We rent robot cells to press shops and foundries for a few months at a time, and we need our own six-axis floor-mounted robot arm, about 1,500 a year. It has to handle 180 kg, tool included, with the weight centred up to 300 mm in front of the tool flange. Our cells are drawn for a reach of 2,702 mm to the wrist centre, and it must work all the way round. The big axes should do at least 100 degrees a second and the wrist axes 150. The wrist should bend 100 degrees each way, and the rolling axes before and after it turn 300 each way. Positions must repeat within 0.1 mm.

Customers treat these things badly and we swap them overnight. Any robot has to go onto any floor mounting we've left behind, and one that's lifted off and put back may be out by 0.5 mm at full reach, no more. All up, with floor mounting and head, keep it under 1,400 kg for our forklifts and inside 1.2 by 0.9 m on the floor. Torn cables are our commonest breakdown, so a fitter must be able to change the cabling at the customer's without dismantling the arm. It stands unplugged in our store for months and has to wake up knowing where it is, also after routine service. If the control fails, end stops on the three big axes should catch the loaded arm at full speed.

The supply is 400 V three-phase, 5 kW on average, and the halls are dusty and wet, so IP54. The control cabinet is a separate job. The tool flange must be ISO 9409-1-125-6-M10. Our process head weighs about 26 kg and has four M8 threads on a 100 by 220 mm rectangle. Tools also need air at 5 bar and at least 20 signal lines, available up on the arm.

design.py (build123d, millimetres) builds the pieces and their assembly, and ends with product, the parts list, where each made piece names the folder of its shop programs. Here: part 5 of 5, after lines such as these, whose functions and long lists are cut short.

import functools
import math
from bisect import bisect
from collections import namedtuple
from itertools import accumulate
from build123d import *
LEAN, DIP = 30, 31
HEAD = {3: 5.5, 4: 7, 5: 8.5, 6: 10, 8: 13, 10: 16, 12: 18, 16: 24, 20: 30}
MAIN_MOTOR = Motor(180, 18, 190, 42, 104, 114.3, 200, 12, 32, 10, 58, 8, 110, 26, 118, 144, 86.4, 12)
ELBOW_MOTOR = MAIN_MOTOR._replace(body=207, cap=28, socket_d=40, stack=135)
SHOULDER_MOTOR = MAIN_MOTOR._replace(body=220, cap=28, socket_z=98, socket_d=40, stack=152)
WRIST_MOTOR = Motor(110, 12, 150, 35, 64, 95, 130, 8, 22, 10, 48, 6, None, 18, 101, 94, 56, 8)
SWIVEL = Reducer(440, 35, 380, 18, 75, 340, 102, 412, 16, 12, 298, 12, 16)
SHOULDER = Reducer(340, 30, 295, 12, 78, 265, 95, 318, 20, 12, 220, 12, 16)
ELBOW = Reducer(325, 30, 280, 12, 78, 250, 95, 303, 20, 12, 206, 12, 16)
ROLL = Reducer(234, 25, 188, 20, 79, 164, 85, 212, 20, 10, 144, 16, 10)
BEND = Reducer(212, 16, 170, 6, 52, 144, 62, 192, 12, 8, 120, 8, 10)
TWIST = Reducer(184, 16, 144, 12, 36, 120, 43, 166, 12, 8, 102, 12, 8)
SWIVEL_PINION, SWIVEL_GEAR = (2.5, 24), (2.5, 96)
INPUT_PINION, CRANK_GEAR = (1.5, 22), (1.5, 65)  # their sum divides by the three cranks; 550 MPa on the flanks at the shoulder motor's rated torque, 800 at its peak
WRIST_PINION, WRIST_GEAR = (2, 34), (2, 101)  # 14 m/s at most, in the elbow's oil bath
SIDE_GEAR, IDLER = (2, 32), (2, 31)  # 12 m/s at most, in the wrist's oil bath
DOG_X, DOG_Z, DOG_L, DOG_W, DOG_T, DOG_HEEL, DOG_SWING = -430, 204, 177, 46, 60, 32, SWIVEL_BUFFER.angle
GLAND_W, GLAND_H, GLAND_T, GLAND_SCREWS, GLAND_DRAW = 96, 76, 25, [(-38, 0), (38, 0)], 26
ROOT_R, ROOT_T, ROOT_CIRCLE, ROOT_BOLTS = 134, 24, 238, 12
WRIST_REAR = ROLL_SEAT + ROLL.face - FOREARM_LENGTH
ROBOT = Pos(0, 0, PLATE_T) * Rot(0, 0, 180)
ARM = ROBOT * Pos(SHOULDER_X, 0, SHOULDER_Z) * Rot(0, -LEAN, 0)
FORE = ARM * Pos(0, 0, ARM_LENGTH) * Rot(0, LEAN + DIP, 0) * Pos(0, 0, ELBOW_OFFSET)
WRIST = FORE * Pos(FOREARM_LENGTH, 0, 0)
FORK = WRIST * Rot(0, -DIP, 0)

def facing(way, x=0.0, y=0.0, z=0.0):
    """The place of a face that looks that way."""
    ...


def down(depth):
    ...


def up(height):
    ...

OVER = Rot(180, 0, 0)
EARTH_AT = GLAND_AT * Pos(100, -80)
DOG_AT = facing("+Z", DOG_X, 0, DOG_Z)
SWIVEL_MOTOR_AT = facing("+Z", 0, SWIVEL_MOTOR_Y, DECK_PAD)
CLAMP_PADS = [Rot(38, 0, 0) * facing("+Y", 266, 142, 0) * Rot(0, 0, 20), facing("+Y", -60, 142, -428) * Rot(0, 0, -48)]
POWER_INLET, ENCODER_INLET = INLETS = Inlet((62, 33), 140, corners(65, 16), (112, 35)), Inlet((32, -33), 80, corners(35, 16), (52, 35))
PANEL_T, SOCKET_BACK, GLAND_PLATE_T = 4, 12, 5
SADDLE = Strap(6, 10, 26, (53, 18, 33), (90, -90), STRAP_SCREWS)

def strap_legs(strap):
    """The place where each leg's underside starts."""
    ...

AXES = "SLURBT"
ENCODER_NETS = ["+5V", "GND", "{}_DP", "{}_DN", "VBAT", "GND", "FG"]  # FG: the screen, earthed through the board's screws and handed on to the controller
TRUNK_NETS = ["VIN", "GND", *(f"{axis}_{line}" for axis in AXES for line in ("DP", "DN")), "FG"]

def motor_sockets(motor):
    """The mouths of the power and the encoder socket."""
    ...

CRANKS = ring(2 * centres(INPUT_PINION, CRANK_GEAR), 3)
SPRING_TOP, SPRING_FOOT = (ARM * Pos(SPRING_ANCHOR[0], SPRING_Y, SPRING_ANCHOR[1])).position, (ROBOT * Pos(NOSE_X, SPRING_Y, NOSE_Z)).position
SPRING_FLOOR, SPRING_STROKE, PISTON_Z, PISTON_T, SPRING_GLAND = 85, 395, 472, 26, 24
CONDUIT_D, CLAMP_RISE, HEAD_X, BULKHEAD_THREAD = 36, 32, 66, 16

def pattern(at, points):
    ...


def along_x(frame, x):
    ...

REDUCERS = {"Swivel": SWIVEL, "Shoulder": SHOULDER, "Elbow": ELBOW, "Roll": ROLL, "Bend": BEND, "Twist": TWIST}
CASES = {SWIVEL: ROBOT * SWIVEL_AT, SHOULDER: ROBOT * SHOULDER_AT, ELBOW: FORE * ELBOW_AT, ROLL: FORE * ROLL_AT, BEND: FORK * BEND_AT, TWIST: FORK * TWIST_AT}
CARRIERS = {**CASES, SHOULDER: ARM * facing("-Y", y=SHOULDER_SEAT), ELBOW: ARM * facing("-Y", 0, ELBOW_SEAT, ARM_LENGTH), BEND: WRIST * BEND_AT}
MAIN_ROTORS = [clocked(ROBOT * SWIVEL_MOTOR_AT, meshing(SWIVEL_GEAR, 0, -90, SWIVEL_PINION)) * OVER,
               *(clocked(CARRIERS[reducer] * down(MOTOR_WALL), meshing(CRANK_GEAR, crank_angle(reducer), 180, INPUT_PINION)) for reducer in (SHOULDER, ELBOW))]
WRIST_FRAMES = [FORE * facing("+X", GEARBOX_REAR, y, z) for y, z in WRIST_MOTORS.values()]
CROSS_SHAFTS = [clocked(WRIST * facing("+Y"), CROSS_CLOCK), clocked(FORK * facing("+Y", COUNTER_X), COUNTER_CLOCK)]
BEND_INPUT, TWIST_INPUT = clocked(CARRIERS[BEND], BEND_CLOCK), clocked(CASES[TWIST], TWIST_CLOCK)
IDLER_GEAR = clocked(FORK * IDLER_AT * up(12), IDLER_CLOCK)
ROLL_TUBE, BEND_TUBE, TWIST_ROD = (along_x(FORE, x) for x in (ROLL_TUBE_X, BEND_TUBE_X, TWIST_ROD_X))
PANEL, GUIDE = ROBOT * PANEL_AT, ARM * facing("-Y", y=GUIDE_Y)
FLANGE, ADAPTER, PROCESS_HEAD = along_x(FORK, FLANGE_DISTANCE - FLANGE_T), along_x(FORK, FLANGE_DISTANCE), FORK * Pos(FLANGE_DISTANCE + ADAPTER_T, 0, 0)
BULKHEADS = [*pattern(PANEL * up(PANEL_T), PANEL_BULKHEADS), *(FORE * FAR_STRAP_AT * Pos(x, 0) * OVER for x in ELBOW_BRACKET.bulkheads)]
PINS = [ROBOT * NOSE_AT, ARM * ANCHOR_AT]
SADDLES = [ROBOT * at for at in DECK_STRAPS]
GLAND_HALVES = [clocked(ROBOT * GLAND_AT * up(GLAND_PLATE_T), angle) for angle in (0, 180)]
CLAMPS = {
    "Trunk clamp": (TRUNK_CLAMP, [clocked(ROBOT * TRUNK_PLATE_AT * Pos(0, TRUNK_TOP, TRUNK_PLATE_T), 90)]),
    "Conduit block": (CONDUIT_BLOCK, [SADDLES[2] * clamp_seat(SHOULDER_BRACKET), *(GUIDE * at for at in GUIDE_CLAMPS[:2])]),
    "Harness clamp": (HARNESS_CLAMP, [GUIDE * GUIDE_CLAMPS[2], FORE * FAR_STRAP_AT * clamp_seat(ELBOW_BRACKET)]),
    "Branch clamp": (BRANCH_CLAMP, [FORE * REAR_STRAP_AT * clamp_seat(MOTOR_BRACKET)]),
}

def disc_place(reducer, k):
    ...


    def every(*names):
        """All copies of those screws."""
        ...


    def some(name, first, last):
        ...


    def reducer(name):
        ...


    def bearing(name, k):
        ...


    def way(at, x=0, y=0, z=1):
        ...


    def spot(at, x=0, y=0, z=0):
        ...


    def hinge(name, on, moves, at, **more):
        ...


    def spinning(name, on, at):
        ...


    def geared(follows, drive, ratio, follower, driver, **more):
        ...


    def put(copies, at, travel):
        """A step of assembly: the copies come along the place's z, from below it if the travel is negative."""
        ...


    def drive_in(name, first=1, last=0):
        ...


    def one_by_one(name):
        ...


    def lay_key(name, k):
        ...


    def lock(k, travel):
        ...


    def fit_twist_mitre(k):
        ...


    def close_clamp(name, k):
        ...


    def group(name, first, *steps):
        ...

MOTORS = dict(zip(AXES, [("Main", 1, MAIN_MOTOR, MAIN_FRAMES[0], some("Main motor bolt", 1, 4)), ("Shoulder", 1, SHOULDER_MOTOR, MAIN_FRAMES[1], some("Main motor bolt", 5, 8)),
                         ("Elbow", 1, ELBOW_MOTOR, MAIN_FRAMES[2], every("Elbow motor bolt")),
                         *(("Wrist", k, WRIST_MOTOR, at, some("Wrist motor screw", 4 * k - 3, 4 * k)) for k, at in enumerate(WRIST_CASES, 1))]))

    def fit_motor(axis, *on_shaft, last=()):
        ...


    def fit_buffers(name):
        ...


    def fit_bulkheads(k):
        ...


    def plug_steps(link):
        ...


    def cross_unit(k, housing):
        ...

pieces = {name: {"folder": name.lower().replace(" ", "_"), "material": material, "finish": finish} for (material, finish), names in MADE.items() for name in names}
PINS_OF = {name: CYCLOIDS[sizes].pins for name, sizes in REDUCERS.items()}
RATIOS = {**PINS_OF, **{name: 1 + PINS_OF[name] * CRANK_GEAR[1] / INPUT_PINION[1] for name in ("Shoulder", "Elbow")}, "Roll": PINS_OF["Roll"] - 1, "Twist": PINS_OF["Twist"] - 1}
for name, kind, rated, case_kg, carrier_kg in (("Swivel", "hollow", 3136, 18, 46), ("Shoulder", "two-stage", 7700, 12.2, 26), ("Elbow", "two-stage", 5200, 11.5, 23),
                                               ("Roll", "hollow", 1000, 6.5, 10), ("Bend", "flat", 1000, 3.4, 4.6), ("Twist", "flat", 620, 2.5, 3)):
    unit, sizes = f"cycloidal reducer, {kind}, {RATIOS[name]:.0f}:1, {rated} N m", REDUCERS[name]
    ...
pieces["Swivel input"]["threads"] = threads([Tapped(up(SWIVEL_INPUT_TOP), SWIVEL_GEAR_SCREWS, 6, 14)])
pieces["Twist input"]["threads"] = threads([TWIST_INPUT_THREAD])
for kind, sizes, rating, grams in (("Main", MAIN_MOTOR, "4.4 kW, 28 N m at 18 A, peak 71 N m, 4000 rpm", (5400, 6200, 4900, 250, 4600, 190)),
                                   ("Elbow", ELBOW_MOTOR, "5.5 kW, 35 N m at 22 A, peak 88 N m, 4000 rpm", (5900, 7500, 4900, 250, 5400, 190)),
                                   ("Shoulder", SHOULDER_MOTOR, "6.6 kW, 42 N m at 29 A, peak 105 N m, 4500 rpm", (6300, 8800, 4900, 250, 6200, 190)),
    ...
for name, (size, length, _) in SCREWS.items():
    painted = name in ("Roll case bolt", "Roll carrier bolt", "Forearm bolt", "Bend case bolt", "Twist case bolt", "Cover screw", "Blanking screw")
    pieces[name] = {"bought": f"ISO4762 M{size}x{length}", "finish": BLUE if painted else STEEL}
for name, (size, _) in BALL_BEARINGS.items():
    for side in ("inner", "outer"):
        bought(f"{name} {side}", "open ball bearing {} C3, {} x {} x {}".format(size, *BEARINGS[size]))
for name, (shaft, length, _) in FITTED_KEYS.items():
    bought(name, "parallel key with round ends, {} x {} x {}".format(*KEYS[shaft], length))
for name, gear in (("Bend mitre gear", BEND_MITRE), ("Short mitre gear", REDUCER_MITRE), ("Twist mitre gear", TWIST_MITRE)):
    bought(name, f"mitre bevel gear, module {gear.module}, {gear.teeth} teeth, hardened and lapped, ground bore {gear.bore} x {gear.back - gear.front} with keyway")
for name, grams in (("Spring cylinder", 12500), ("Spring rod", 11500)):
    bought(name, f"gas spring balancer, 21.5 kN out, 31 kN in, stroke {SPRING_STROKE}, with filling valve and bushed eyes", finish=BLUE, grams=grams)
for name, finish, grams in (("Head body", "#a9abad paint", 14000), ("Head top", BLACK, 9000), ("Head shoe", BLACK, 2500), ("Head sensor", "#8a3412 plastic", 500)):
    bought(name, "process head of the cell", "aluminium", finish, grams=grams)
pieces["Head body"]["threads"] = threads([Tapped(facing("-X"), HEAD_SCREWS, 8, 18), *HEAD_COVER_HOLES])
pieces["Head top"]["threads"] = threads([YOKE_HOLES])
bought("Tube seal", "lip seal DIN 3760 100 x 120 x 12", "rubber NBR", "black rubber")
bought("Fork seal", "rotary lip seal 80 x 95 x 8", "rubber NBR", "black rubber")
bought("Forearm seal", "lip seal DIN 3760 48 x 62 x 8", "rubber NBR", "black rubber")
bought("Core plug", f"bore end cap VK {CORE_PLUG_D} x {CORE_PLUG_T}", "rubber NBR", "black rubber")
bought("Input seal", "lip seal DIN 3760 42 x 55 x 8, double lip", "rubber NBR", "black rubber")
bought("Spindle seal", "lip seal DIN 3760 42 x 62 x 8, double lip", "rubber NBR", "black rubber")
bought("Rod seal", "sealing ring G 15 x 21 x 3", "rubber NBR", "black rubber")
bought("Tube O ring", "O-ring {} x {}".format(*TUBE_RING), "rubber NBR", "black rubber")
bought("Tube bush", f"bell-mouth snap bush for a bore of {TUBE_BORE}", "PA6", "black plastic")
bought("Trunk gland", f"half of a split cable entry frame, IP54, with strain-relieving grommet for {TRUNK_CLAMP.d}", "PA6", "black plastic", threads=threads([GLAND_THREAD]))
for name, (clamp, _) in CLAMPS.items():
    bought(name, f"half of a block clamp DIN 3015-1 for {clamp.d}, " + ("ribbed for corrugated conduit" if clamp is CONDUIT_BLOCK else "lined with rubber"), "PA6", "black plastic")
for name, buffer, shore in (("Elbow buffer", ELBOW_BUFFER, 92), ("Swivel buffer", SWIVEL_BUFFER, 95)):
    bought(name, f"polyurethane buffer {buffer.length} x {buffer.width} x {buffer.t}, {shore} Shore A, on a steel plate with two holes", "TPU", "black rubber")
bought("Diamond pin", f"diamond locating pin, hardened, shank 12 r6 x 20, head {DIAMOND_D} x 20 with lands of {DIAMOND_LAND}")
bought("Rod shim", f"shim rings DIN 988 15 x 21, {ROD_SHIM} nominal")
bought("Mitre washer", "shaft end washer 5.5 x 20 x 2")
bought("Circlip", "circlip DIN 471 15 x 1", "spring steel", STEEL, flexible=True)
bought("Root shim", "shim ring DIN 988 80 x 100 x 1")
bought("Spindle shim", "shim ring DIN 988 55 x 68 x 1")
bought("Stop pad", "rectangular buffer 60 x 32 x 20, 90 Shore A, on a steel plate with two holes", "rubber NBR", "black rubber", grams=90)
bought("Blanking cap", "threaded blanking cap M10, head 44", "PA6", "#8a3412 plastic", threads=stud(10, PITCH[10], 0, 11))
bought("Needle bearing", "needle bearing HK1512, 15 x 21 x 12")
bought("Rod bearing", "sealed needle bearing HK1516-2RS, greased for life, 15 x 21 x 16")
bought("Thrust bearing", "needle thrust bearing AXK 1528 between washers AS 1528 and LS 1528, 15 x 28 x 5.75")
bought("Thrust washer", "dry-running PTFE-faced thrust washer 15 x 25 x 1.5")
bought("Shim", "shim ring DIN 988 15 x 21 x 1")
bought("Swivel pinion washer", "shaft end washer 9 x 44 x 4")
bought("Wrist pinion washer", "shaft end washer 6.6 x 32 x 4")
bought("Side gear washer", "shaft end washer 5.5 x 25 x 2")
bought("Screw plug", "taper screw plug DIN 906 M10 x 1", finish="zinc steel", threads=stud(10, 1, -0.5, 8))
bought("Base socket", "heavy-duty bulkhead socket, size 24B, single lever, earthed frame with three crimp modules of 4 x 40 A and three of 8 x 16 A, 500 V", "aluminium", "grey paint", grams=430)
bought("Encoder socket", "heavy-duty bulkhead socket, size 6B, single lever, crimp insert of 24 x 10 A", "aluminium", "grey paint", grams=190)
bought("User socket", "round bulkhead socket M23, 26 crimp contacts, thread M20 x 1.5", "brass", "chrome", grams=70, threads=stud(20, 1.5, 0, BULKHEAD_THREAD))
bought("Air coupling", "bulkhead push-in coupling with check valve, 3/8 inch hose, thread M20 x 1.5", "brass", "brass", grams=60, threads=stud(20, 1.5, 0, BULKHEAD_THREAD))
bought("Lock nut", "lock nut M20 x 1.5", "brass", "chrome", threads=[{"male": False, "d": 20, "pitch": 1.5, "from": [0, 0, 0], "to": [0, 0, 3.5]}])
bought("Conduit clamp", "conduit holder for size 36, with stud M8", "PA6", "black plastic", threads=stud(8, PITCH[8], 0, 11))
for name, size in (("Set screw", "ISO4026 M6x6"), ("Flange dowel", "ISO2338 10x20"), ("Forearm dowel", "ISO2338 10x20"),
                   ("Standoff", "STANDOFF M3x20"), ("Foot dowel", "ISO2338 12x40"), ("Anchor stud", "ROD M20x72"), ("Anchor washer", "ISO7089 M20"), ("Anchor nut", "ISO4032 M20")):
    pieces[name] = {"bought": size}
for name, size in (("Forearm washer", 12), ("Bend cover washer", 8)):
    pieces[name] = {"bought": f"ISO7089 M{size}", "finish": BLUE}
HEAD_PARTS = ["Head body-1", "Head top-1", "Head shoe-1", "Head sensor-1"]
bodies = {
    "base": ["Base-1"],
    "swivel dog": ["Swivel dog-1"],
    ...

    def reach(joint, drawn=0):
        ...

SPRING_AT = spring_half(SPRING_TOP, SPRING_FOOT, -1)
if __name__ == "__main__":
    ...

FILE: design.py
    joints = [
        hinge("swivel", "base", "turret", CASES[SWIVEL], range=reach("swivel")),
        hinge("shoulder", "turret", "lower arm", ARM * facing("+Y"), range=reach("shoulder", LEAN)),
        hinge("elbow", "lower arm", "upper arm", CASES[ELBOW], range=reach("elbow", LEAN + DIP)),
        hinge("roll", "upper arm", "wrist", CASES[ROLL], range=reach("roll")),
        hinge("bend", "wrist", "fork", WRIST * facing("+Y"), range=reach("bend", DIP)),
        hinge("twist", "fork", "flange", CASES[TWIST], range=reach("twist")),
        hinge("swivel dog", "base", "swivel dog", ROBOT * DOG_AT * up(DOG_T / 2), range=[-DOG_SWING, DOG_SWING]),
        hinge("spring swing", "lower arm", "spring cylinder", PINS[1] * up(34)),
        {"name": "spring stroke", "type": "slide", "on": "spring cylinder", "moves": "spring rod", "at": spot(SPRING_AT, z=PISTON_Z + PISTON_T), "axis": way(SPRING_AT),
         "range": [SPRING_FLOOR - PISTON_Z, SPRING_FLOOR + SPRING_STROKE - PISTON_Z]},
        spinning("swivel input", "turret", CASES[SWIVEL]),
        spinning("swivel rotor", "turret", ROBOT * SWIVEL_MOTOR_AT),
        spinning("roll input", "upper arm", ROLL_TUBE),
        spinning("roll rotor", "upper arm", WRIST_FRAMES[0]),
        spinning("bend input", "wrist", BEND_INPUT),
        spinning("bend shaft", "wrist", along_x(WRIST, WRIST_REAR)),
        spinning("bend rotor with roll", "upper arm", WRIST_FRAMES[1] * down(13)),
        spinning("bend rotor", "bend rotor with roll", WRIST_FRAMES[1] * down(13)),
        spinning("twist rotor with bend", "wrist", along_x(WRIST, -42)),
        spinning("twist rotor", "twist rotor with bend", WRIST_FRAMES[2] * down(13)),
        spinning("twist input", "fork", TWIST_INPUT),
        spinning("counter shaft", "fork", CROSS_SHAFTS[1] * up(60)),
        spinning("idler", "fork", IDLER_GEAR),
        spinning("cross shaft", "fork", CROSS_SHAFTS[0] * up(60)),
    ]
    WRIST_STAGE = WRIST_GEAR[1] / WRIST_PINION[1]
    couples = [
        geared("swivel input", "swivel", -RATIOS["Swivel"], "Swivel input-1", "Swivel carrier-1", unit=True),
        geared("swivel rotor", "swivel input", -SWIVEL_GEAR[1] / SWIVEL_PINION[1], "Swivel pinion-1", "Swivel gear-1"),
        geared("roll input", "roll", -RATIOS["Roll"], "Roll input-1", "Roll carrier-1", unit=True),
        geared("roll rotor", "roll input", -WRIST_STAGE, "Roll pinion-1", "Roll gear-1"),
        geared("bend input", "bend", RATIOS["Bend"], "Bend rear disc-1", "Bend case-1", unit=True),
        geared("bend shaft", "bend input", -1, "Bend mitre gear-1", "Short mitre gear-1"),
        geared("bend rotor", "bend shaft", -WRIST_STAGE, "Bend pinion-1", "Bend gear-1"),
        geared("bend rotor with roll", "roll", -WRIST_STAGE, "Bend pinion-1", "Bend gear-1"),
        geared("twist input", "twist", -RATIOS["Twist"], "Twist input-1", "Twist carrier-1", unit=True),
        geared("counter shaft", "twist input", -1, "Twist mitre gear-3", "Twist mitre gear-4"),
        geared("idler", "counter shaft", -SIDE_GEAR[1] / IDLER[1], "Idler gear-1", "Side gear-2"),
        geared("cross shaft", "idler", -IDLER[1] / SIDE_GEAR[1], "Side gear-1", "Idler gear-1"),
        geared("twist rotor", "cross shaft", 1, "Twist mitre gear-1", "Twist mitre gear-2"),
        geared("twist rotor with bend", "bend", 1, "Twist mitre gear-1", "Twist mitre gear-2"),
    ]
    for name, sizes in REDUCERS.items():
        joint, pins = name.lower(), PINS_OF[name]
        crank, shaft, throw, ratio = f"{joint} input", f"{name} input-1", (0, 0), -pins / RATIOS[name]
        if sizes in (SHOULDER, ELBOW):
            k, crank, shaft, throw, ratio = 1 if sizes is SHOULDER else 2, f"{joint} crank 1", f"{name} crankshaft-1", CRANKS[0], -1
            for j, at in enumerate(pattern(CARRIERS[sizes], CRANKS), 1):
                bodies[f"{joint} crank {j}"] = [f"{name} crankshaft-{j}"]
                joints.append(spinning(f"{joint} crank {j}", "lower arm", at))
            couples.append(geared(crank, joint, pins, f"{name} rear disc-1", f"{name} case-1", unit=True))
            couples += [geared(f"{joint} crank {j}", crank, 1, f"{name} crankshaft-{j}", f"{name} rear disc-1", unit=True) for j in (2, 3)]
            bodies[f"{joint} rotor"] = ["{} motor rotor-{}".format(*MOTORS[AXES[k]]), f"Main motor key-{k + 1}", f"Input pinion-{k}", f"Input pinion screw-{k}"]
            joints.append(spinning(f"{joint} rotor", "lower arm", MAIN_ROTORS[k]))  # it runs in its motor's bearings
            couples.append(geared(f"{joint} rotor", crank, -CRANK_GEAR[1] / INPUT_PINION[1], f"Input pinion-{k}", shaft))
        for j, disc in enumerate(("rear disc", "front disc")):
            bodies[f"{joint} {disc}"] = [f"{name} {disc}-1"]
            joints.append(spinning(f"{joint} {disc}", crank, disc_place(sizes, j) * Pos(*throw)))
            couples.append(geared(f"{joint} {disc}", crank, ratio, f"{name} {disc}-1", shaft, unit=True))

    KEY_SEATS = {"Main motor key": ["Main motor rotor-1", "Shoulder motor rotor-1", "Elbow motor rotor-1"], "Wrist motor key": some("Wrist motor rotor", 1, 3), "Tube key": ["Roll tube-1", "Bend tube-1"],
                 "Bend mitre key": ["Bend spindle-1", "Bend input-1"], "Twist mitre key": ["Twist rod-1", *some("Cross shaft", 1, 2), "Twist input-1"]}
    # Keys (P9 seats), dowels (m6), seals and self-clinching standoffs are drawn at their nominal size, without their interference.
    PRESSED = [
        *((f"{name}-{k}", shaft) for name, shafts in KEY_SEATS.items() for k, shaft in enumerate(shafts, 1)),
        ("Foot dowel-1", "Floor plate-1"), ("Diamond pin-1", "Floor plate-1"), *((standoff, "Connector plate-1") for standoff in some("Standoff", 1, 4)),
        ("Tube seal-1", "Turret-1"), ("Fork seal-1", "Fork-1"), ("Needle bearing-1", "Bend spindle-1"), ("Needle bearing-2", "Idler gear-1"),
        ("Roll tube-1", "Roll gear-1"), ("Bend tube-1", "Bend spindle-1"), *((seal, "Forearm-1") for seal in some("Forearm seal", 1, 2)), ("Flange dowel-1", "Tool flange-1"), ("Forearm dowel-1", "Elbow housing-1"),
        ("Rod bearing-1", "Bend tube-1"), ("Rod bearing-2", "Bend spindle-1"), ("Stop pin-1", "Dog bridge-1"),
        ("Rod seal-1", "Bend tube-1"), ("Rod seal-2", "Bend spindle-1"), ("Input seal-1", "Roll input-1"), ("Spindle seal-1", "Roll carrier-1"),
        *zip(("Bend mitre gear-1", "Short mitre gear-1"), KEY_SEATS["Bend mitre key"]), *zip(some("Twist mitre gear", 1, 4), KEY_SEATS["Twist mitre key"]),
        *zip(some("Core plug", 1, 4), 3 * ["Lower arm-1"] + ["Elbow housing-1"]),
        ("Gear bearing inner-1", "Bend gear-1"), ("Gear bearing inner-2", "Bend gear-1"), ("Root bearing inner-1", "Roll gear-1"), ("Fork bearing outer-1", "Fork-1"),
        *((inner, "Bend spindle-1") for inner in some("Spindle bearing inner", 1, 2)), *zip(some("Cross bearing inner", 1, 4), 2 * ["Cross shaft-1"] + 2 * ["Cross shaft-2"]),
    ]
    # These outer rings slide in with retaining compound, so that they don't creep in aluminium or under a turning load.
    RETAINED = [("Gear bearing outer-1", "Elbow housing-1"), ("Gear bearing outer-2", "Roll gear-1"), ("Root bearing outer-1", "Forearm-1")]

    FORWARD, LEFT, OUTWARD = along_x(FORE, 0), ROBOT * facing("+Y"), along_x(FORK, 0)
    order = [
        {"put": ["Base-1"]}, *plug_steps("base"), *fit_buffers("Swivel buffer"), put("Swivel dog-1", ROBOT, 70),
        group("dog bridge", "Dog bridge-1", put("Stop pin-1", ROBOT, 115)), put("@dog bridge", ROBOT, 95), drive_in("Bridge bolt"),
        group("turret", "Turret-1", *plug_steps("turret"), put("Tube seal-1", ROBOT, -130), *fit_buffers("Stop pad"), put([*some("Harness saddle", 1, 2), "Shoulder bracket-1"], ROBOT, 30), drive_in("Saddle screw"),
              group("swivel reducer", reducer("Swivel"), put("Swivel gear-1", ROBOT, 20), drive_in("Swivel gear screw")), put("@swivel reducer", ROBOT, -120), drive_in("Swivel carrier bolt")),
        put("@turret", ROBOT, 80), drive_in("Swivel case bolt"),
        group("cable tube", "Cable tube-1", put("Tube bush-1", ROBOT, -20)), put("@cable tube", ROBOT, -360), drive_in("Tube screw"), put("Tube bush-2", ROBOT, 20),
        *fit_motor("S", "Swivel pinion-1", "Swivel pinion washer-1", "Swivel pinion screw-1"),
        put(reducer("Shoulder"), LEFT, -200), drive_in("Shoulder case bolt"), *fit_motor("L", "Input pinion-1", "Input pinion screw-1"),
        put("Lower arm-1", LEFT, -200), *plug_steps("lower arm"), drive_in("Shoulder carrier bolt"), put(some("Core plug", 1, 3), LEFT, -20), *fit_buffers("Elbow buffer"),
        # The gas spring goes on empty and is charged last.
        put(some("Spring pin", 1, 2), LEFT, -60), put(["Spring cylinder-1", "Spring rod-1"], LEFT, -80), put(some("Pin cap", 1, 2), LEFT, -20), drive_in("Pin bolt"),
        put(some("Guide post", 1, 3), LEFT, -20), put("Harness guide-1", LEFT, -20), drive_in("Guide bolt"),
        group("elbow", "Elbow housing-1", *plug_steps("elbow"), put(reducer("Elbow"), LEFT, -110), drive_in("Elbow case bolt"), *fit_motor("U", "Input pinion-2", "Input pinion screw-2"),
              group("bend gear", "Bend gear-1", put(bearing("Gear", 1), FORWARD, -20), put(bearing("Gear", 2), FORWARD, 70)), put("@bend gear", FORWARD, 160),
              group("roll input", "Roll tube-1", lay_key("Tube key", 1), put("Roll gear-1", FORWARD, -50), lock(1, 75), put(bearing("Root", 1), FORWARD, 640)), put("@roll input", FORWARD, 110),
              put(["Elbow bracket-1", "Motor bracket-1"], FORWARD, -30), drive_in("Bracket screw"), *fit_bulkheads(2),
              *fit_motor("R", "Roll pinion-1", "Wrist pinion washer-1", "Roll pinion screw-1"), put("Core plug-4", LEFT, -12), put("Forearm dowel-1", FORWARD, 15)),
        put("@elbow", LEFT, 40), drive_in("Elbow carrier bolt"),
        group("forearm", "Forearm-1", *plug_steps("forearm"), *one_by_one("Blanking screw"), put("Forearm seal-2", FORWARD, -35), put("Root shim-1", FORWARD, -25)), put("@forearm", FORWARD, 640), *(put(washer, FORWARD, 52) for washer in some("Forearm washer", 1, ROOT_BOLTS)), *one_by_one("Forearm bolt"), put("Blanking cap-1", LEFT, 40),
        put("Forearm seal-1", FORWARD, 140),
        group("roll reducer", reducer("Roll"), put("Tube O ring-1", FORWARD, -15), put("Input seal-1", FORWARD, 25), put("Spindle seal-1", FORWARD, 15), *plug_steps("roll case")), put("@roll reducer", FORWARD, 90), drive_in("Roll case bolt"),
        group("wrist", "Wrist body-1", *plug_steps("wrist"),
              # Both shafts get their gears, and the rod its end play, on the bench. Splines pass the seals' lips under a fitting sleeve.
              group("bend shaft", "Bend spindle-1", put(bearing("Spindle", 1), FORWARD, -45), put(bearing("Spindle", 2), FORWARD, 120), put("Rod seal-2", FORWARD, 20), put("Needle bearing-1", FORWARD, 15), put("Rod bearing-2", FORWARD, -60),
                    group("bend tube", "Bend tube-1", put("Rod bearing-1", FORWARD, -95), put("Rod seal-1", FORWARD, -80), lay_key("Tube key", 2)), put("@bend tube", FORWARD, -50),
                    lay_key("Bend mitre key", 1), put("Bend mitre gear-1", FORWARD, 50),
                    group("twist rod", "Twist rod-1", put("Thrust bearing-1", FORWARD, 30), *fit_twist_mitre(1)), put("@twist rod", FORWARD, 1050),
                    put("Thrust washer-1", FORWARD, -45), put("Rod shim-1", FORWARD, -45), put("Circlip-1", FORWARD, -45)),
              put("@bend shaft", FORWARD, -240), put("Spindle shim-1", FORWARD, -830),
              group("fork", "Fork-1", *plug_steps("fork"), put("Fork seal-1", LEFT, 80), put(bearing("Fork", 1), LEFT, 70), put("Idler pin-1", LEFT, 55)), put("@fork", OUTWARD, 200),
              group("bend reducer", reducer("Bend"), lay_key("Bend mitre key", 2), put("Short mitre gear-1", LEFT, 35)), put("@bend reducer", LEFT, -90), drive_in("Bend carrier bolt"),
              put("Bend cover-1", LEFT, -30), put(some("Bend cover washer", 1, BEND.bolts), LEFT, -20), drive_in("Bend case bolt"), *plug_steps("bend cover"),
              cross_unit(1, "Wrist sleeve-1"), put("@cross shaft 1", LEFT, 110), drive_in("Sleeve screw"), cross_unit(2, "Bearing cartridge-1"), put("@cross shaft 2", LEFT, 110), drive_in("Cartridge screw"),
              put(some("Side gear", 1, 2), LEFT, 35), group("idler", "Idler gear-1", put("Needle bearing-2", LEFT, 15)), put("@idler", LEFT, 25), put(some("Side gear washer", 1, 3), LEFT, 10), drive_in("Side gear screw"), drive_in("Idler screw"),
              put("Side cover-1", LEFT, 20), drive_in("Cover screw"),
              group("twist reducer", reducer("Twist"), *fit_twist_mitre(4)), put("@twist reducer", OUTWARD, 50), drive_in("Twist case bolt"), put("Tool flange-1", OUTWARD, 20), drive_in("Flange bolt"), *plug_steps("flange")),
        # The bend gear still turns freely when the wrist goes on, so the chamfered spline finds its place in the funnel; its motor and the twist motor come after.
        put("@wrist", FORWARD, 830), *one_by_one("Roll carrier bolt"),
        *fit_motor("B", "Bend pinion-1", "Wrist pinion washer-2", "Bend pinion screw-1"), *fit_motor("T", "Twist coupling-1", last=[lock(2, 10)]),
        # The harness is laid now. Its base end, with only contacts and board plugs on it, is drawn down the cable tube and out of the window;
        # the rest is laid along the outside. Then every clamp is closed round it, and so it also comes out on site.
        group("trunk plate", "Trunk plate-1", *close_clamp("Trunk clamp", 1)), {"put": ["@trunk plate"], "path": [way(LEFT, z=-5), way(ROBOT, -300, 0, 0)]}, drive_in("Trunk plate screw"),
        *close_clamp("Conduit block", 1)[:2], {"put": some("Conduit block screw", 1, 2), "path": [way(ROBOT, z=75), way(LEFT, z=-200)]},  # these come in under the gas spring
        *close_clamp("Conduit block", 2), *close_clamp("Conduit block", 3), *close_clamp("Harness clamp", 1), *close_clamp("Harness clamp", 2), *close_clamp("Branch clamp", 1),
        group("gland plate", "Gland plate-1", put("Trunk gland-1", LEFT, 20), put("Trunk gland-2", LEFT, -20), *one_by_one("Gland screw")),
        {"put": ["@gland plate"], "path": [way(ROBOT, -10, 0, 0), way(ROBOT, z=41), way(ROBOT, -250, 0, 0)]}, drive_in("Gland plate screw"), drive_in("Earth screw"),
        group("connector plate", "Connector plate-1", put(some("Standoff", 1, 4), PANEL, 25), put(["Base socket-1", "Encoder socket-1"], PANEL, 20), drive_in("Socket screw"), *fit_bulkheads(1), put("Encoder board-1", PANEL, -20), drive_in("Board screw")),
        put("@connector plate", PANEL, 45), drive_in("Panel screw"), put("Battery hatch-1", PANEL, 10), drive_in("Hatch screw"),
        # The elbow's gear room and the wrist are filled to their level plugs with gear oil ISO VG 150; the other four reducers get semi-fluid grease.
        # On site the plate is anchored first, and the robot is lowered onto it.
        group("floor plate", "Floor plate-1", put(["Foot dowel-1", "Diamond pin-1"], ROBOT, 25), put(some("Anchor stud", 1, 6), ROBOT, 35), put(some("Anchor washer", 1, 6), ROBOT, 45), put(some("Anchor nut", 1, 6), ROBOT, 45)),
        put("@floor plate", ROBOT, -60), *one_by_one("Foot bolt"),
        *(put(f"Conduit clamp-{k}", FORE * at, 15) for k, at in enumerate(CLAMP_PADS, 1)), put("Flange dowel-1", OUTWARD, 12), put("Head adapter-1", OUTWARD, 20), drive_in("Adapter bolt"),
        group("head", HEAD_PARTS, *one_by_one("Head cover screw")), put("@head", OUTWARD, 120), drive_in("Head bolt"),
    ]

    # The controller's cabinet is left out. It supplies, through the base's two sockets:
    #   power:    three-phase 400 V from a servo amplifier for each motor (S: 18 A, U: 22 A, both limited to 45; L: 29 A, limited to 60; R, B, T: 6.5 A, peak 17), with an earth core for each and for the base,
    #             and 24 V from a brake output for each brake (1 A; 0.5 A at the wrist). Its stop circuit cuts both, and the brakes close by spring.
    #   encoders: 5 V, 1.2 A for the six encoders, a serial pair for each, and the screen. The encoder board hands them on, with 3.6 V from its two cells.
    # For the tool, 24 free conductors (24 V, 0.25 A each) and an air hose run from the base to the elbow bracket.
    def tied(k, bundle):
        at = SADDLES[k - 1] * strap_legs(SADDLE)[-1]
        return {"tie": f"Harness saddle-{k}", "at": spot(at, 14, 0, SADDLE.t + bundle / 2), "along": way(at, 1, 0, 0)}

    def clamped(name, k):
        clamp, places = CLAMPS[name]
        return {"by": f"{name}-{2 * k}", "at": spot(places[k - 1], z=clamp.height / 2), "along": way(places[k - 1], 1, 0, 0), "after": f"{name} screw-{2 * k}"}

    def plug(copy, kind, at, **more):
        return {"on": copy, "by": kind, "at": spot(at), "out": way(at), "row": way(at, 1, 0, 0), **more}

    def leads(copy, at, count, columns, pitch):
        """The back of a socket, into which the wires' crimp contacts are pushed once the harness is threaded."""
        rows = math.ceil(count / columns)
        return plug(copy, "lead", at, fitted_in_place=True, pins={str(j + 1): spot(at, pitch * (j % columns - (columns - 1) / 2), pitch * (j // columns - (rows - 1) / 2)) for j in range(count)})

    def socket_leads(copy, inlet, count, columns, size):
        return leads(copy, PANEL * Pos(*inlet.at, PANEL_T - SOCKET_BACK) * OVER, count, columns, 6) | {"keyed": size}

    def via(frame, *points):
        return [spot(frame, *point) for point in points]

    def sleeved(*way_points, cover="sleeve"):
        return {"via": list(way_points), "cover": cover}

    # By motor: its plug, its cores, their current and the brake's.
    FEEDS = {MAIN_MOTOR: ("M23 6", "4 mm2 PTFE", 18, 1), ELBOW_MOTOR: ("M40 6", "6 mm2 PTFE", 22, 1), SHOULDER_MOTOR: ("M40 6", "10 mm2 PTFE", 29, 1), WRIST_MOTOR: ("M17 6", "AWG18 PTFE", 6.5, 0.5)}
    EARTH_PIN = 6 * len(AXES) + 1
    ends = {"power": socket_leads("Base socket-1", POWER_INLET, EARTH_PIN, 13, "size 24B"),
            "earth": {"on": "Earth screw-1", "by": "ring M6", "at": spot(ROBOT * EARTH_AT, -HEAD[6] / 2 - 0.5, 0, 2.5), "out": way(ROBOT * EARTH_AT, -1, 0, 0), "row": way(ROBOT * EARTH_AT), "after": "Earth screw-1"}}
    wires, encoder_cables = [["PE", f"power.{EARTH_PIN}", "earth.1", "6 mm2 flex 600 V green-yellow"]], []
    for k, (axis, (name, number, sizes, at, _)) in enumerate(MOTORS.items()):
        power, encoder = motor_sockets(sizes)
        copy, (kind, gauge, amps, brake) = f"{name} motor frame-{number}", FEEDS[sizes]
        ends |= {f"{axis} motor": plug(copy, kind, at * power, keyed=f"insert coded {axis}"), f"{axis} encoder": plug(copy, "M12 8", at * encoder, keyed=f"marker {axis}"),
                 f"{axis} board": {"board": "Encoder board-1", "ref": f"J{k + 1}", "keyed": f"marker {axis}"}}
        cores = [*((phase, f"{gauge} 600 V {colour}", amps) for phase, colour in zip("UVW", ("red", "white", "blue"))), ("PE", f"{gauge} 600 V green-yellow", 0), ("BRK+", "AWG20 PTFE 600 V brown", brake), ("BRK-", "AWG20 PTFE 600 V black", brake)]
        wires += [[f"{axis}_{net}", f"power.{6 * k + pin}", f"{axis} motor.{pin}", size, current] for pin, (net, size, current) in enumerate(cores, 1)]
        encoder_cables.append({"kind": "7x0.14 screened robot cable, three twisted pairs and a drain wire", "d": 5, "from": f"{axis} board", "to": f"{axis} encoder", "cores": [
            [net.format(axis), str(pin), str(pin), colour, 0.13 if pin < 3 else 0.02] for pin, (net, colour) in enumerate(zip(ENCODER_NETS, ("red", "black", "blue", "white", "orange", "grey", "green")), 1)]})
    for k, name in enumerate(("base", "arm"), 1):
        user, air = (at * OVER * up(BULKHEAD_THREAD) for at in BULKHEADS[2 * k - 2:2 * k])
        ends |= {f"user {name}": leads(f"User socket-{k}", user, 24, 5, 2.8), f"air {name}": plug(f"Air coupling-{k}", "fitting", air)}
    wires += [[f"USER{pin}", f"user base.{pin}", f"user arm.{pin}", "AWG24 PTFE 600 V violet", 0.25] for pin in range(1, 25)]
    air_hose = {"kind": "PU hose 9.5x6.5", "d": 9.5, "from": "air base", "to": "air arm"}
    holds = {
        "box": {"by": "Trunk gland-1", "at": spot(GLAND_HALVES[0], z=GLAND_T / 2), "along": way(GLAND_HALVES[0]), "after": "Gland plate screw-4"},
        "turret": clamped("Trunk clamp", 1) | {"after": "Trunk plate screw-2"},
        "rear": tied(1, 13), "deck": tied(2, 23),
        **{name: clamped("Conduit block", k) for k, name in enumerate(("shoulder", "arm 1", "arm 2"), 1)},
        "arm 3": clamped("Harness clamp", 1), "elbow": clamped("Harness clamp", 2),
        "motors": clamped("Branch clamp", 1),
        "shell": {"at": spot(ROBOT, 0, 95, 650), "along": way(ROBOT, 0.1, 0.8, 0.6)},
        "drum": {"at": spot(FORE, -55, 268, -55), "along": way(FORE, 0.9, 0.3, -0.2)},
    }
    runs = [
        sleeved("power", 260, "box"), sleeved("user base", 290, "box"), ["air base", 295, "box"], *([f"{axis} board", length, "box"] for axis, length in zip(AXES, (285, 265, 255, 270, 255, 245))),
        ["power", 310, *via(ROBOT, (-370, 40, 120), (-300, 30, 148)), "earth"],
        # The swivel's turn is taken between the gland and the trunk clamp, by a slack loop in the base and a free rise on the axis.
        sleeved("box", 1170, *via(ROBOT, (-165, -45, 60), (-70, -135, 40), (50, -150, 35), (125, -75, 35), (70, -5, 50), (0, 0, 150), (0, -5, 410)), "turret"),
        sleeved("turret", 190, "shell"),
        sleeved("shell", 450, *via(ROBOT, (-20, 180, 610), (-110, 150, 480)), "rear"),
        sleeved("rear", 225, *via(ROBOT, (-215, -80, 435)), "S motor"), ["rear", 290, *via(ROBOT, (-180, -90, 490)), "S encoder"],
        sleeved("shell", 160, "L motor"), ["shell", 420, *via(ROBOT, (60, 150, 640), (120, 142, 600), (170, 150, 605), (200, 195, 610), (190, 276, 638)), "L encoder"],
        sleeved("shell", 435, *via(ROBOT, (45, 190, 590), (95, 160, 470)), "deck"),
        sleeved("deck", 252, *via(ROBOT, (185, -70, 422)), "shoulder"),
        sleeved("shoulder", 700, *via(ROBOT, (250, -300, 465), (360, -325, 620), (305, -312, 780)), "arm 1", cover="grey conduit 29"),
        sleeved("arm 1", 262, "arm 2", cover="grey conduit 29"), sleeved("arm 2", 284, "arm 3", cover="grey spiral"),
        sleeved("arm 3", 535, *via(FORE, (-10, -298, -310)), "elbow", cover="grey spiral"),
        sleeved("elbow", 450, *via(FORE, (-50, -268, 0), (-150, -185, 0)), "motors", cover="grey spiral"),
        sleeved("elbow", 230, *via(FORE, (20, -250, -20), (50, -216, -80)), "user arm"), ["elbow", 305, *via(FORE, (0, -245, -5), (10, -180, -40), (50, -172, -88)), "air arm"],
        sleeved("motors", 290, *via(FORE, (-188, 32, -38), (-172, 28, -5), (-165, -25, 15), (-140, -72, 38)), "B motor"), ["motors", 275, *via(FORE, (-190, -75, -30), (-165, -108, 45)), "B encoder"],
        sleeved("motors", 285, *via(FORE, (-185, 90, -35), (-130, 160, 50)), "R motor"), ["motors", 240, *via(FORE, (-190, 80, -45), (-165, 125, 15)), "R encoder"],
        sleeved("motors", 200, *via(FORE, (-185, 40, -35), (-140, 38, 28)), "T motor"), ["motors", 245, *via(FORE, (-215, 50, -40), (-200, 10, 5)), "T encoder"],
        sleeved("motors", 345, *via(FORE, (-170, 170, -60)), "drum"), sleeved("drum", 90, "U motor"), ["drum", 200, "U encoder"],
    ]
    harnesses = [
        {"name": "Manipulator", "after": every("Wrist motor screw")[-1], "ends": ends, "holds": holds, "runs": runs, "wires": wires, "cables": [*encoder_cables, air_hose]},
        {"name": "Signal socket", "after": "Board screw-4", "ends": {"socket": socket_leads("Encoder socket-1", ENCODER_INLET, len(TRUNK_NETS), 6, "size 6B"), "board": {"board": "Encoder board-1", "ref": "J7"}},
         "runs": [sleeved("socket", 165, "board", cover="twisted")],
         "wires": [[net, f"socket.{pin}", f"board.{pin}", f"AWG22 flex {colour}", 1.2 if pin < 3 else 0.02] for pin, (net, colour) in enumerate(zip(TRUNK_NETS, ("red", "black", *6 * ("blue", "white"), "green")), 1)]},
    ]

    # The cell's loose conduit to the process head: it sags under the forearm, is draped over the elbow motor in a wear sleeve, and hangs to the base.
    def through(body, frame, *stations):
        return [[body, spot(frame, *point), way(frame, *heading)] for point, heading in stations]

    front_clamp, rear_clamp = (through("upper arm", FORE * at, ((0, 0, CLAMP_RISE), (0, 1, 0))) for at in CLAMP_PADS)
    draped = through("upper arm", FORE, ((116, 250, -262), (-0.1, 0.2, 1)), ((10, 214, -178), (-1, -0.2, 0.15)), ((-150, 182, -140), (-0.9, -0.1, -0.4)))
    dress = [
        {"d": CONDUIT_D, "finish": "black plastic", "through": [
            *through("flange", PROCESS_HEAD, ((-10, 118, -78), (-0.7, 0.7, 0))), *through("fork", FORK, ((-20, 180, -82), (-1, 0, 0.25))),
            *through("upper arm", FORE, ((857, 174, -81), (-1, -0.05, 0.3)), ((550, 135, 25), (-1, -0.15, 0.45))), *front_clamp,
            *through("upper arm", FORE, ((335, 180, -10), (0.4, 0, -1)), ((392, 170, -280), (0, 0, -1)), ((280, 185, -398), (-1, 0.15, -0.1))), draped[0]]},
        {"d": CONDUIT_D + 10, "finish": "#55544f plastic", "through": draped},
        {"d": CONDUIT_D, "finish": "black plastic", "through": [
            draped[-1], *through("upper arm", FORE, ((-165, 174, -300), (0.45, 0, -1))), *rear_clamp, *through("upper arm", FORE, ((72, 200, -505), (0.55, 0, -0.85))),
            *through("base", ROBOT, ((-225, 230, 500), (0.15, 0.1, -1)), ((-205, 252, 280), (-0.15, 0, -1)), ((-326, 252, 144), (-1, 0, -0.1)), ((-453, 255, 260), (0, 0, 1)), ((-330, 235, 465), (0.7, -0.7, 0)), ((-300, 172, DOG_Z + DOG_T), (0, 0, -1)))]},
        # The head's own leads: to its sensor, from there to its nose, and a spare turn of wire.
        {"d": 7, "finish": "black plastic", "through": through("flange", PROCESS_HEAD, ((-4, 118, -50), (0.5, 1, 0.2)), ((80, 118, -6), (1, -0.2, 0.7)), ((146, 92, 22), (0.8, -0.6, 0)),
                                                               ((170, 48, -20), (0, -0.3, -1)), ((170, 40, -114), (0, 0, -1)))},
        {"d": 5, "finish": "black plastic", "through": through("flange", PROCESS_HEAD, ((165, 61, -146), (0, 1, 0)), ((120, 98, -175), (-1, 0, -0.8)), ((84, 70, -220), (-0.3, -1, -0.2)), ((74, 26, -216), (0, -1, 0)))},
        {"d": 3, "finish": "black plastic", "through": through("flange", PROCESS_HEAD, ((140, 78, 10), (0, 1, 0)), ((102, 102, -25), (0, 0, -1)), ((135, 96, -68), (1, -0.6, 0)), ((166, 68, -30), (0, 0, 1)), ((150, 68, 6), (-1, 0, 0.5)))},
    ]

    def drive(joint, kind, k, rated, peak, speed, **more):
        return {"joint": joint, "by": [f"{kind} motor stator-{k}", f"{kind} motor rotor-{k}"], "rated": rated, "peak": peak, "speed": speed, "brake": True, **more}

    product = {
        "name": "Six-axis industrial robot, 180 kg payload, 2702 reach",
        "yearly": 1500,
        "pieces": pieces,
        "bodies": bodies,
        "joins": [*([*pair, "press"] for pair in PRESSED), *([*pair, "glue"] for pair in RETAINED), *([bush, "Cable tube-1", "snap"] for bush in some("Tube bush", 1, 2))],
        "joints": joints,
        "loops": [{"between": ["spring rod", "turret"], "at": list(SPRING_FOOT), "axis": way(LEFT)}],
        "couples": couples,
        "followers": [{"joint": "swivel dog", "between": ["Swivel dog-1", "Turret-1"], "pushed": True}],
        "stops": [{"joint": "swivel dog", "at": side * DOG_SWING, "between": ["Swivel dog-1", f"Swivel buffer-{k}"]} for k, side in ((1, -1), (2, 1))],
        # Motor torque x ratio x 0.8, or the reducer's rating where that is less.
        # The process head is a part of the 180 kg, not on top of them.
        # The twist motor turns with roll as well as with bend.
        "drives": [drive("swivel", "Main", 1, 3100, 7800, 125), drive("shoulder", "Shoulder", 1, 7700, 16000, 115), drive("elbow", "Elbow", 1, 5200, 10600, 125),
                   drive("roll", "Wrist", 1, 1000, 2400, 182), drive("bend", "Wrist", 2, 1000, 2400, 175, **{"with": "roll"}), drive("twist", "Wrist", 3, 620, 1500, 265, **{"with": "bend"})],
        "tools": [{"on": "Tool flange-1", "at": spot(ADAPTER), "payload_kg": 180}],
        "harnesses": harnesses,
        "cables": dress,
        "order": order,
        "show": [{"move": {"shoulder": 48, "elbow": 50, "bend": 2}, "seconds": 1.4}, {"move": {"swivel": 22, "roll": 45, "twist": -42}, "seconds": 1},
                 {"move": {"swivel": -50, "shoulder": 72, "elbow": 105, "roll": 0, "bend": 110, "twist": 90}, "seconds": 1.8},
                 {"move": {"swivel": 0, "shoulder": 0, "elbow": 0, "bend": 0, "twist": 0}, "seconds": 1.8}],
        "stands": False,
        "mounted": ["Floor plate-1", *some("Anchor stud", 1, 6)],
        "spec": {"grams": 1238000, "volts": 400, "watts": 5000, "ip": 54, "mates": [["Tool flange-1", "PCD 125"]],
                 "flows": [{"of": "air", "bar": 5, "in": spot(BULKHEADS[1], z=12), "out": spot(BULKHEADS[3], z=12), "bore": 6}]},
    }
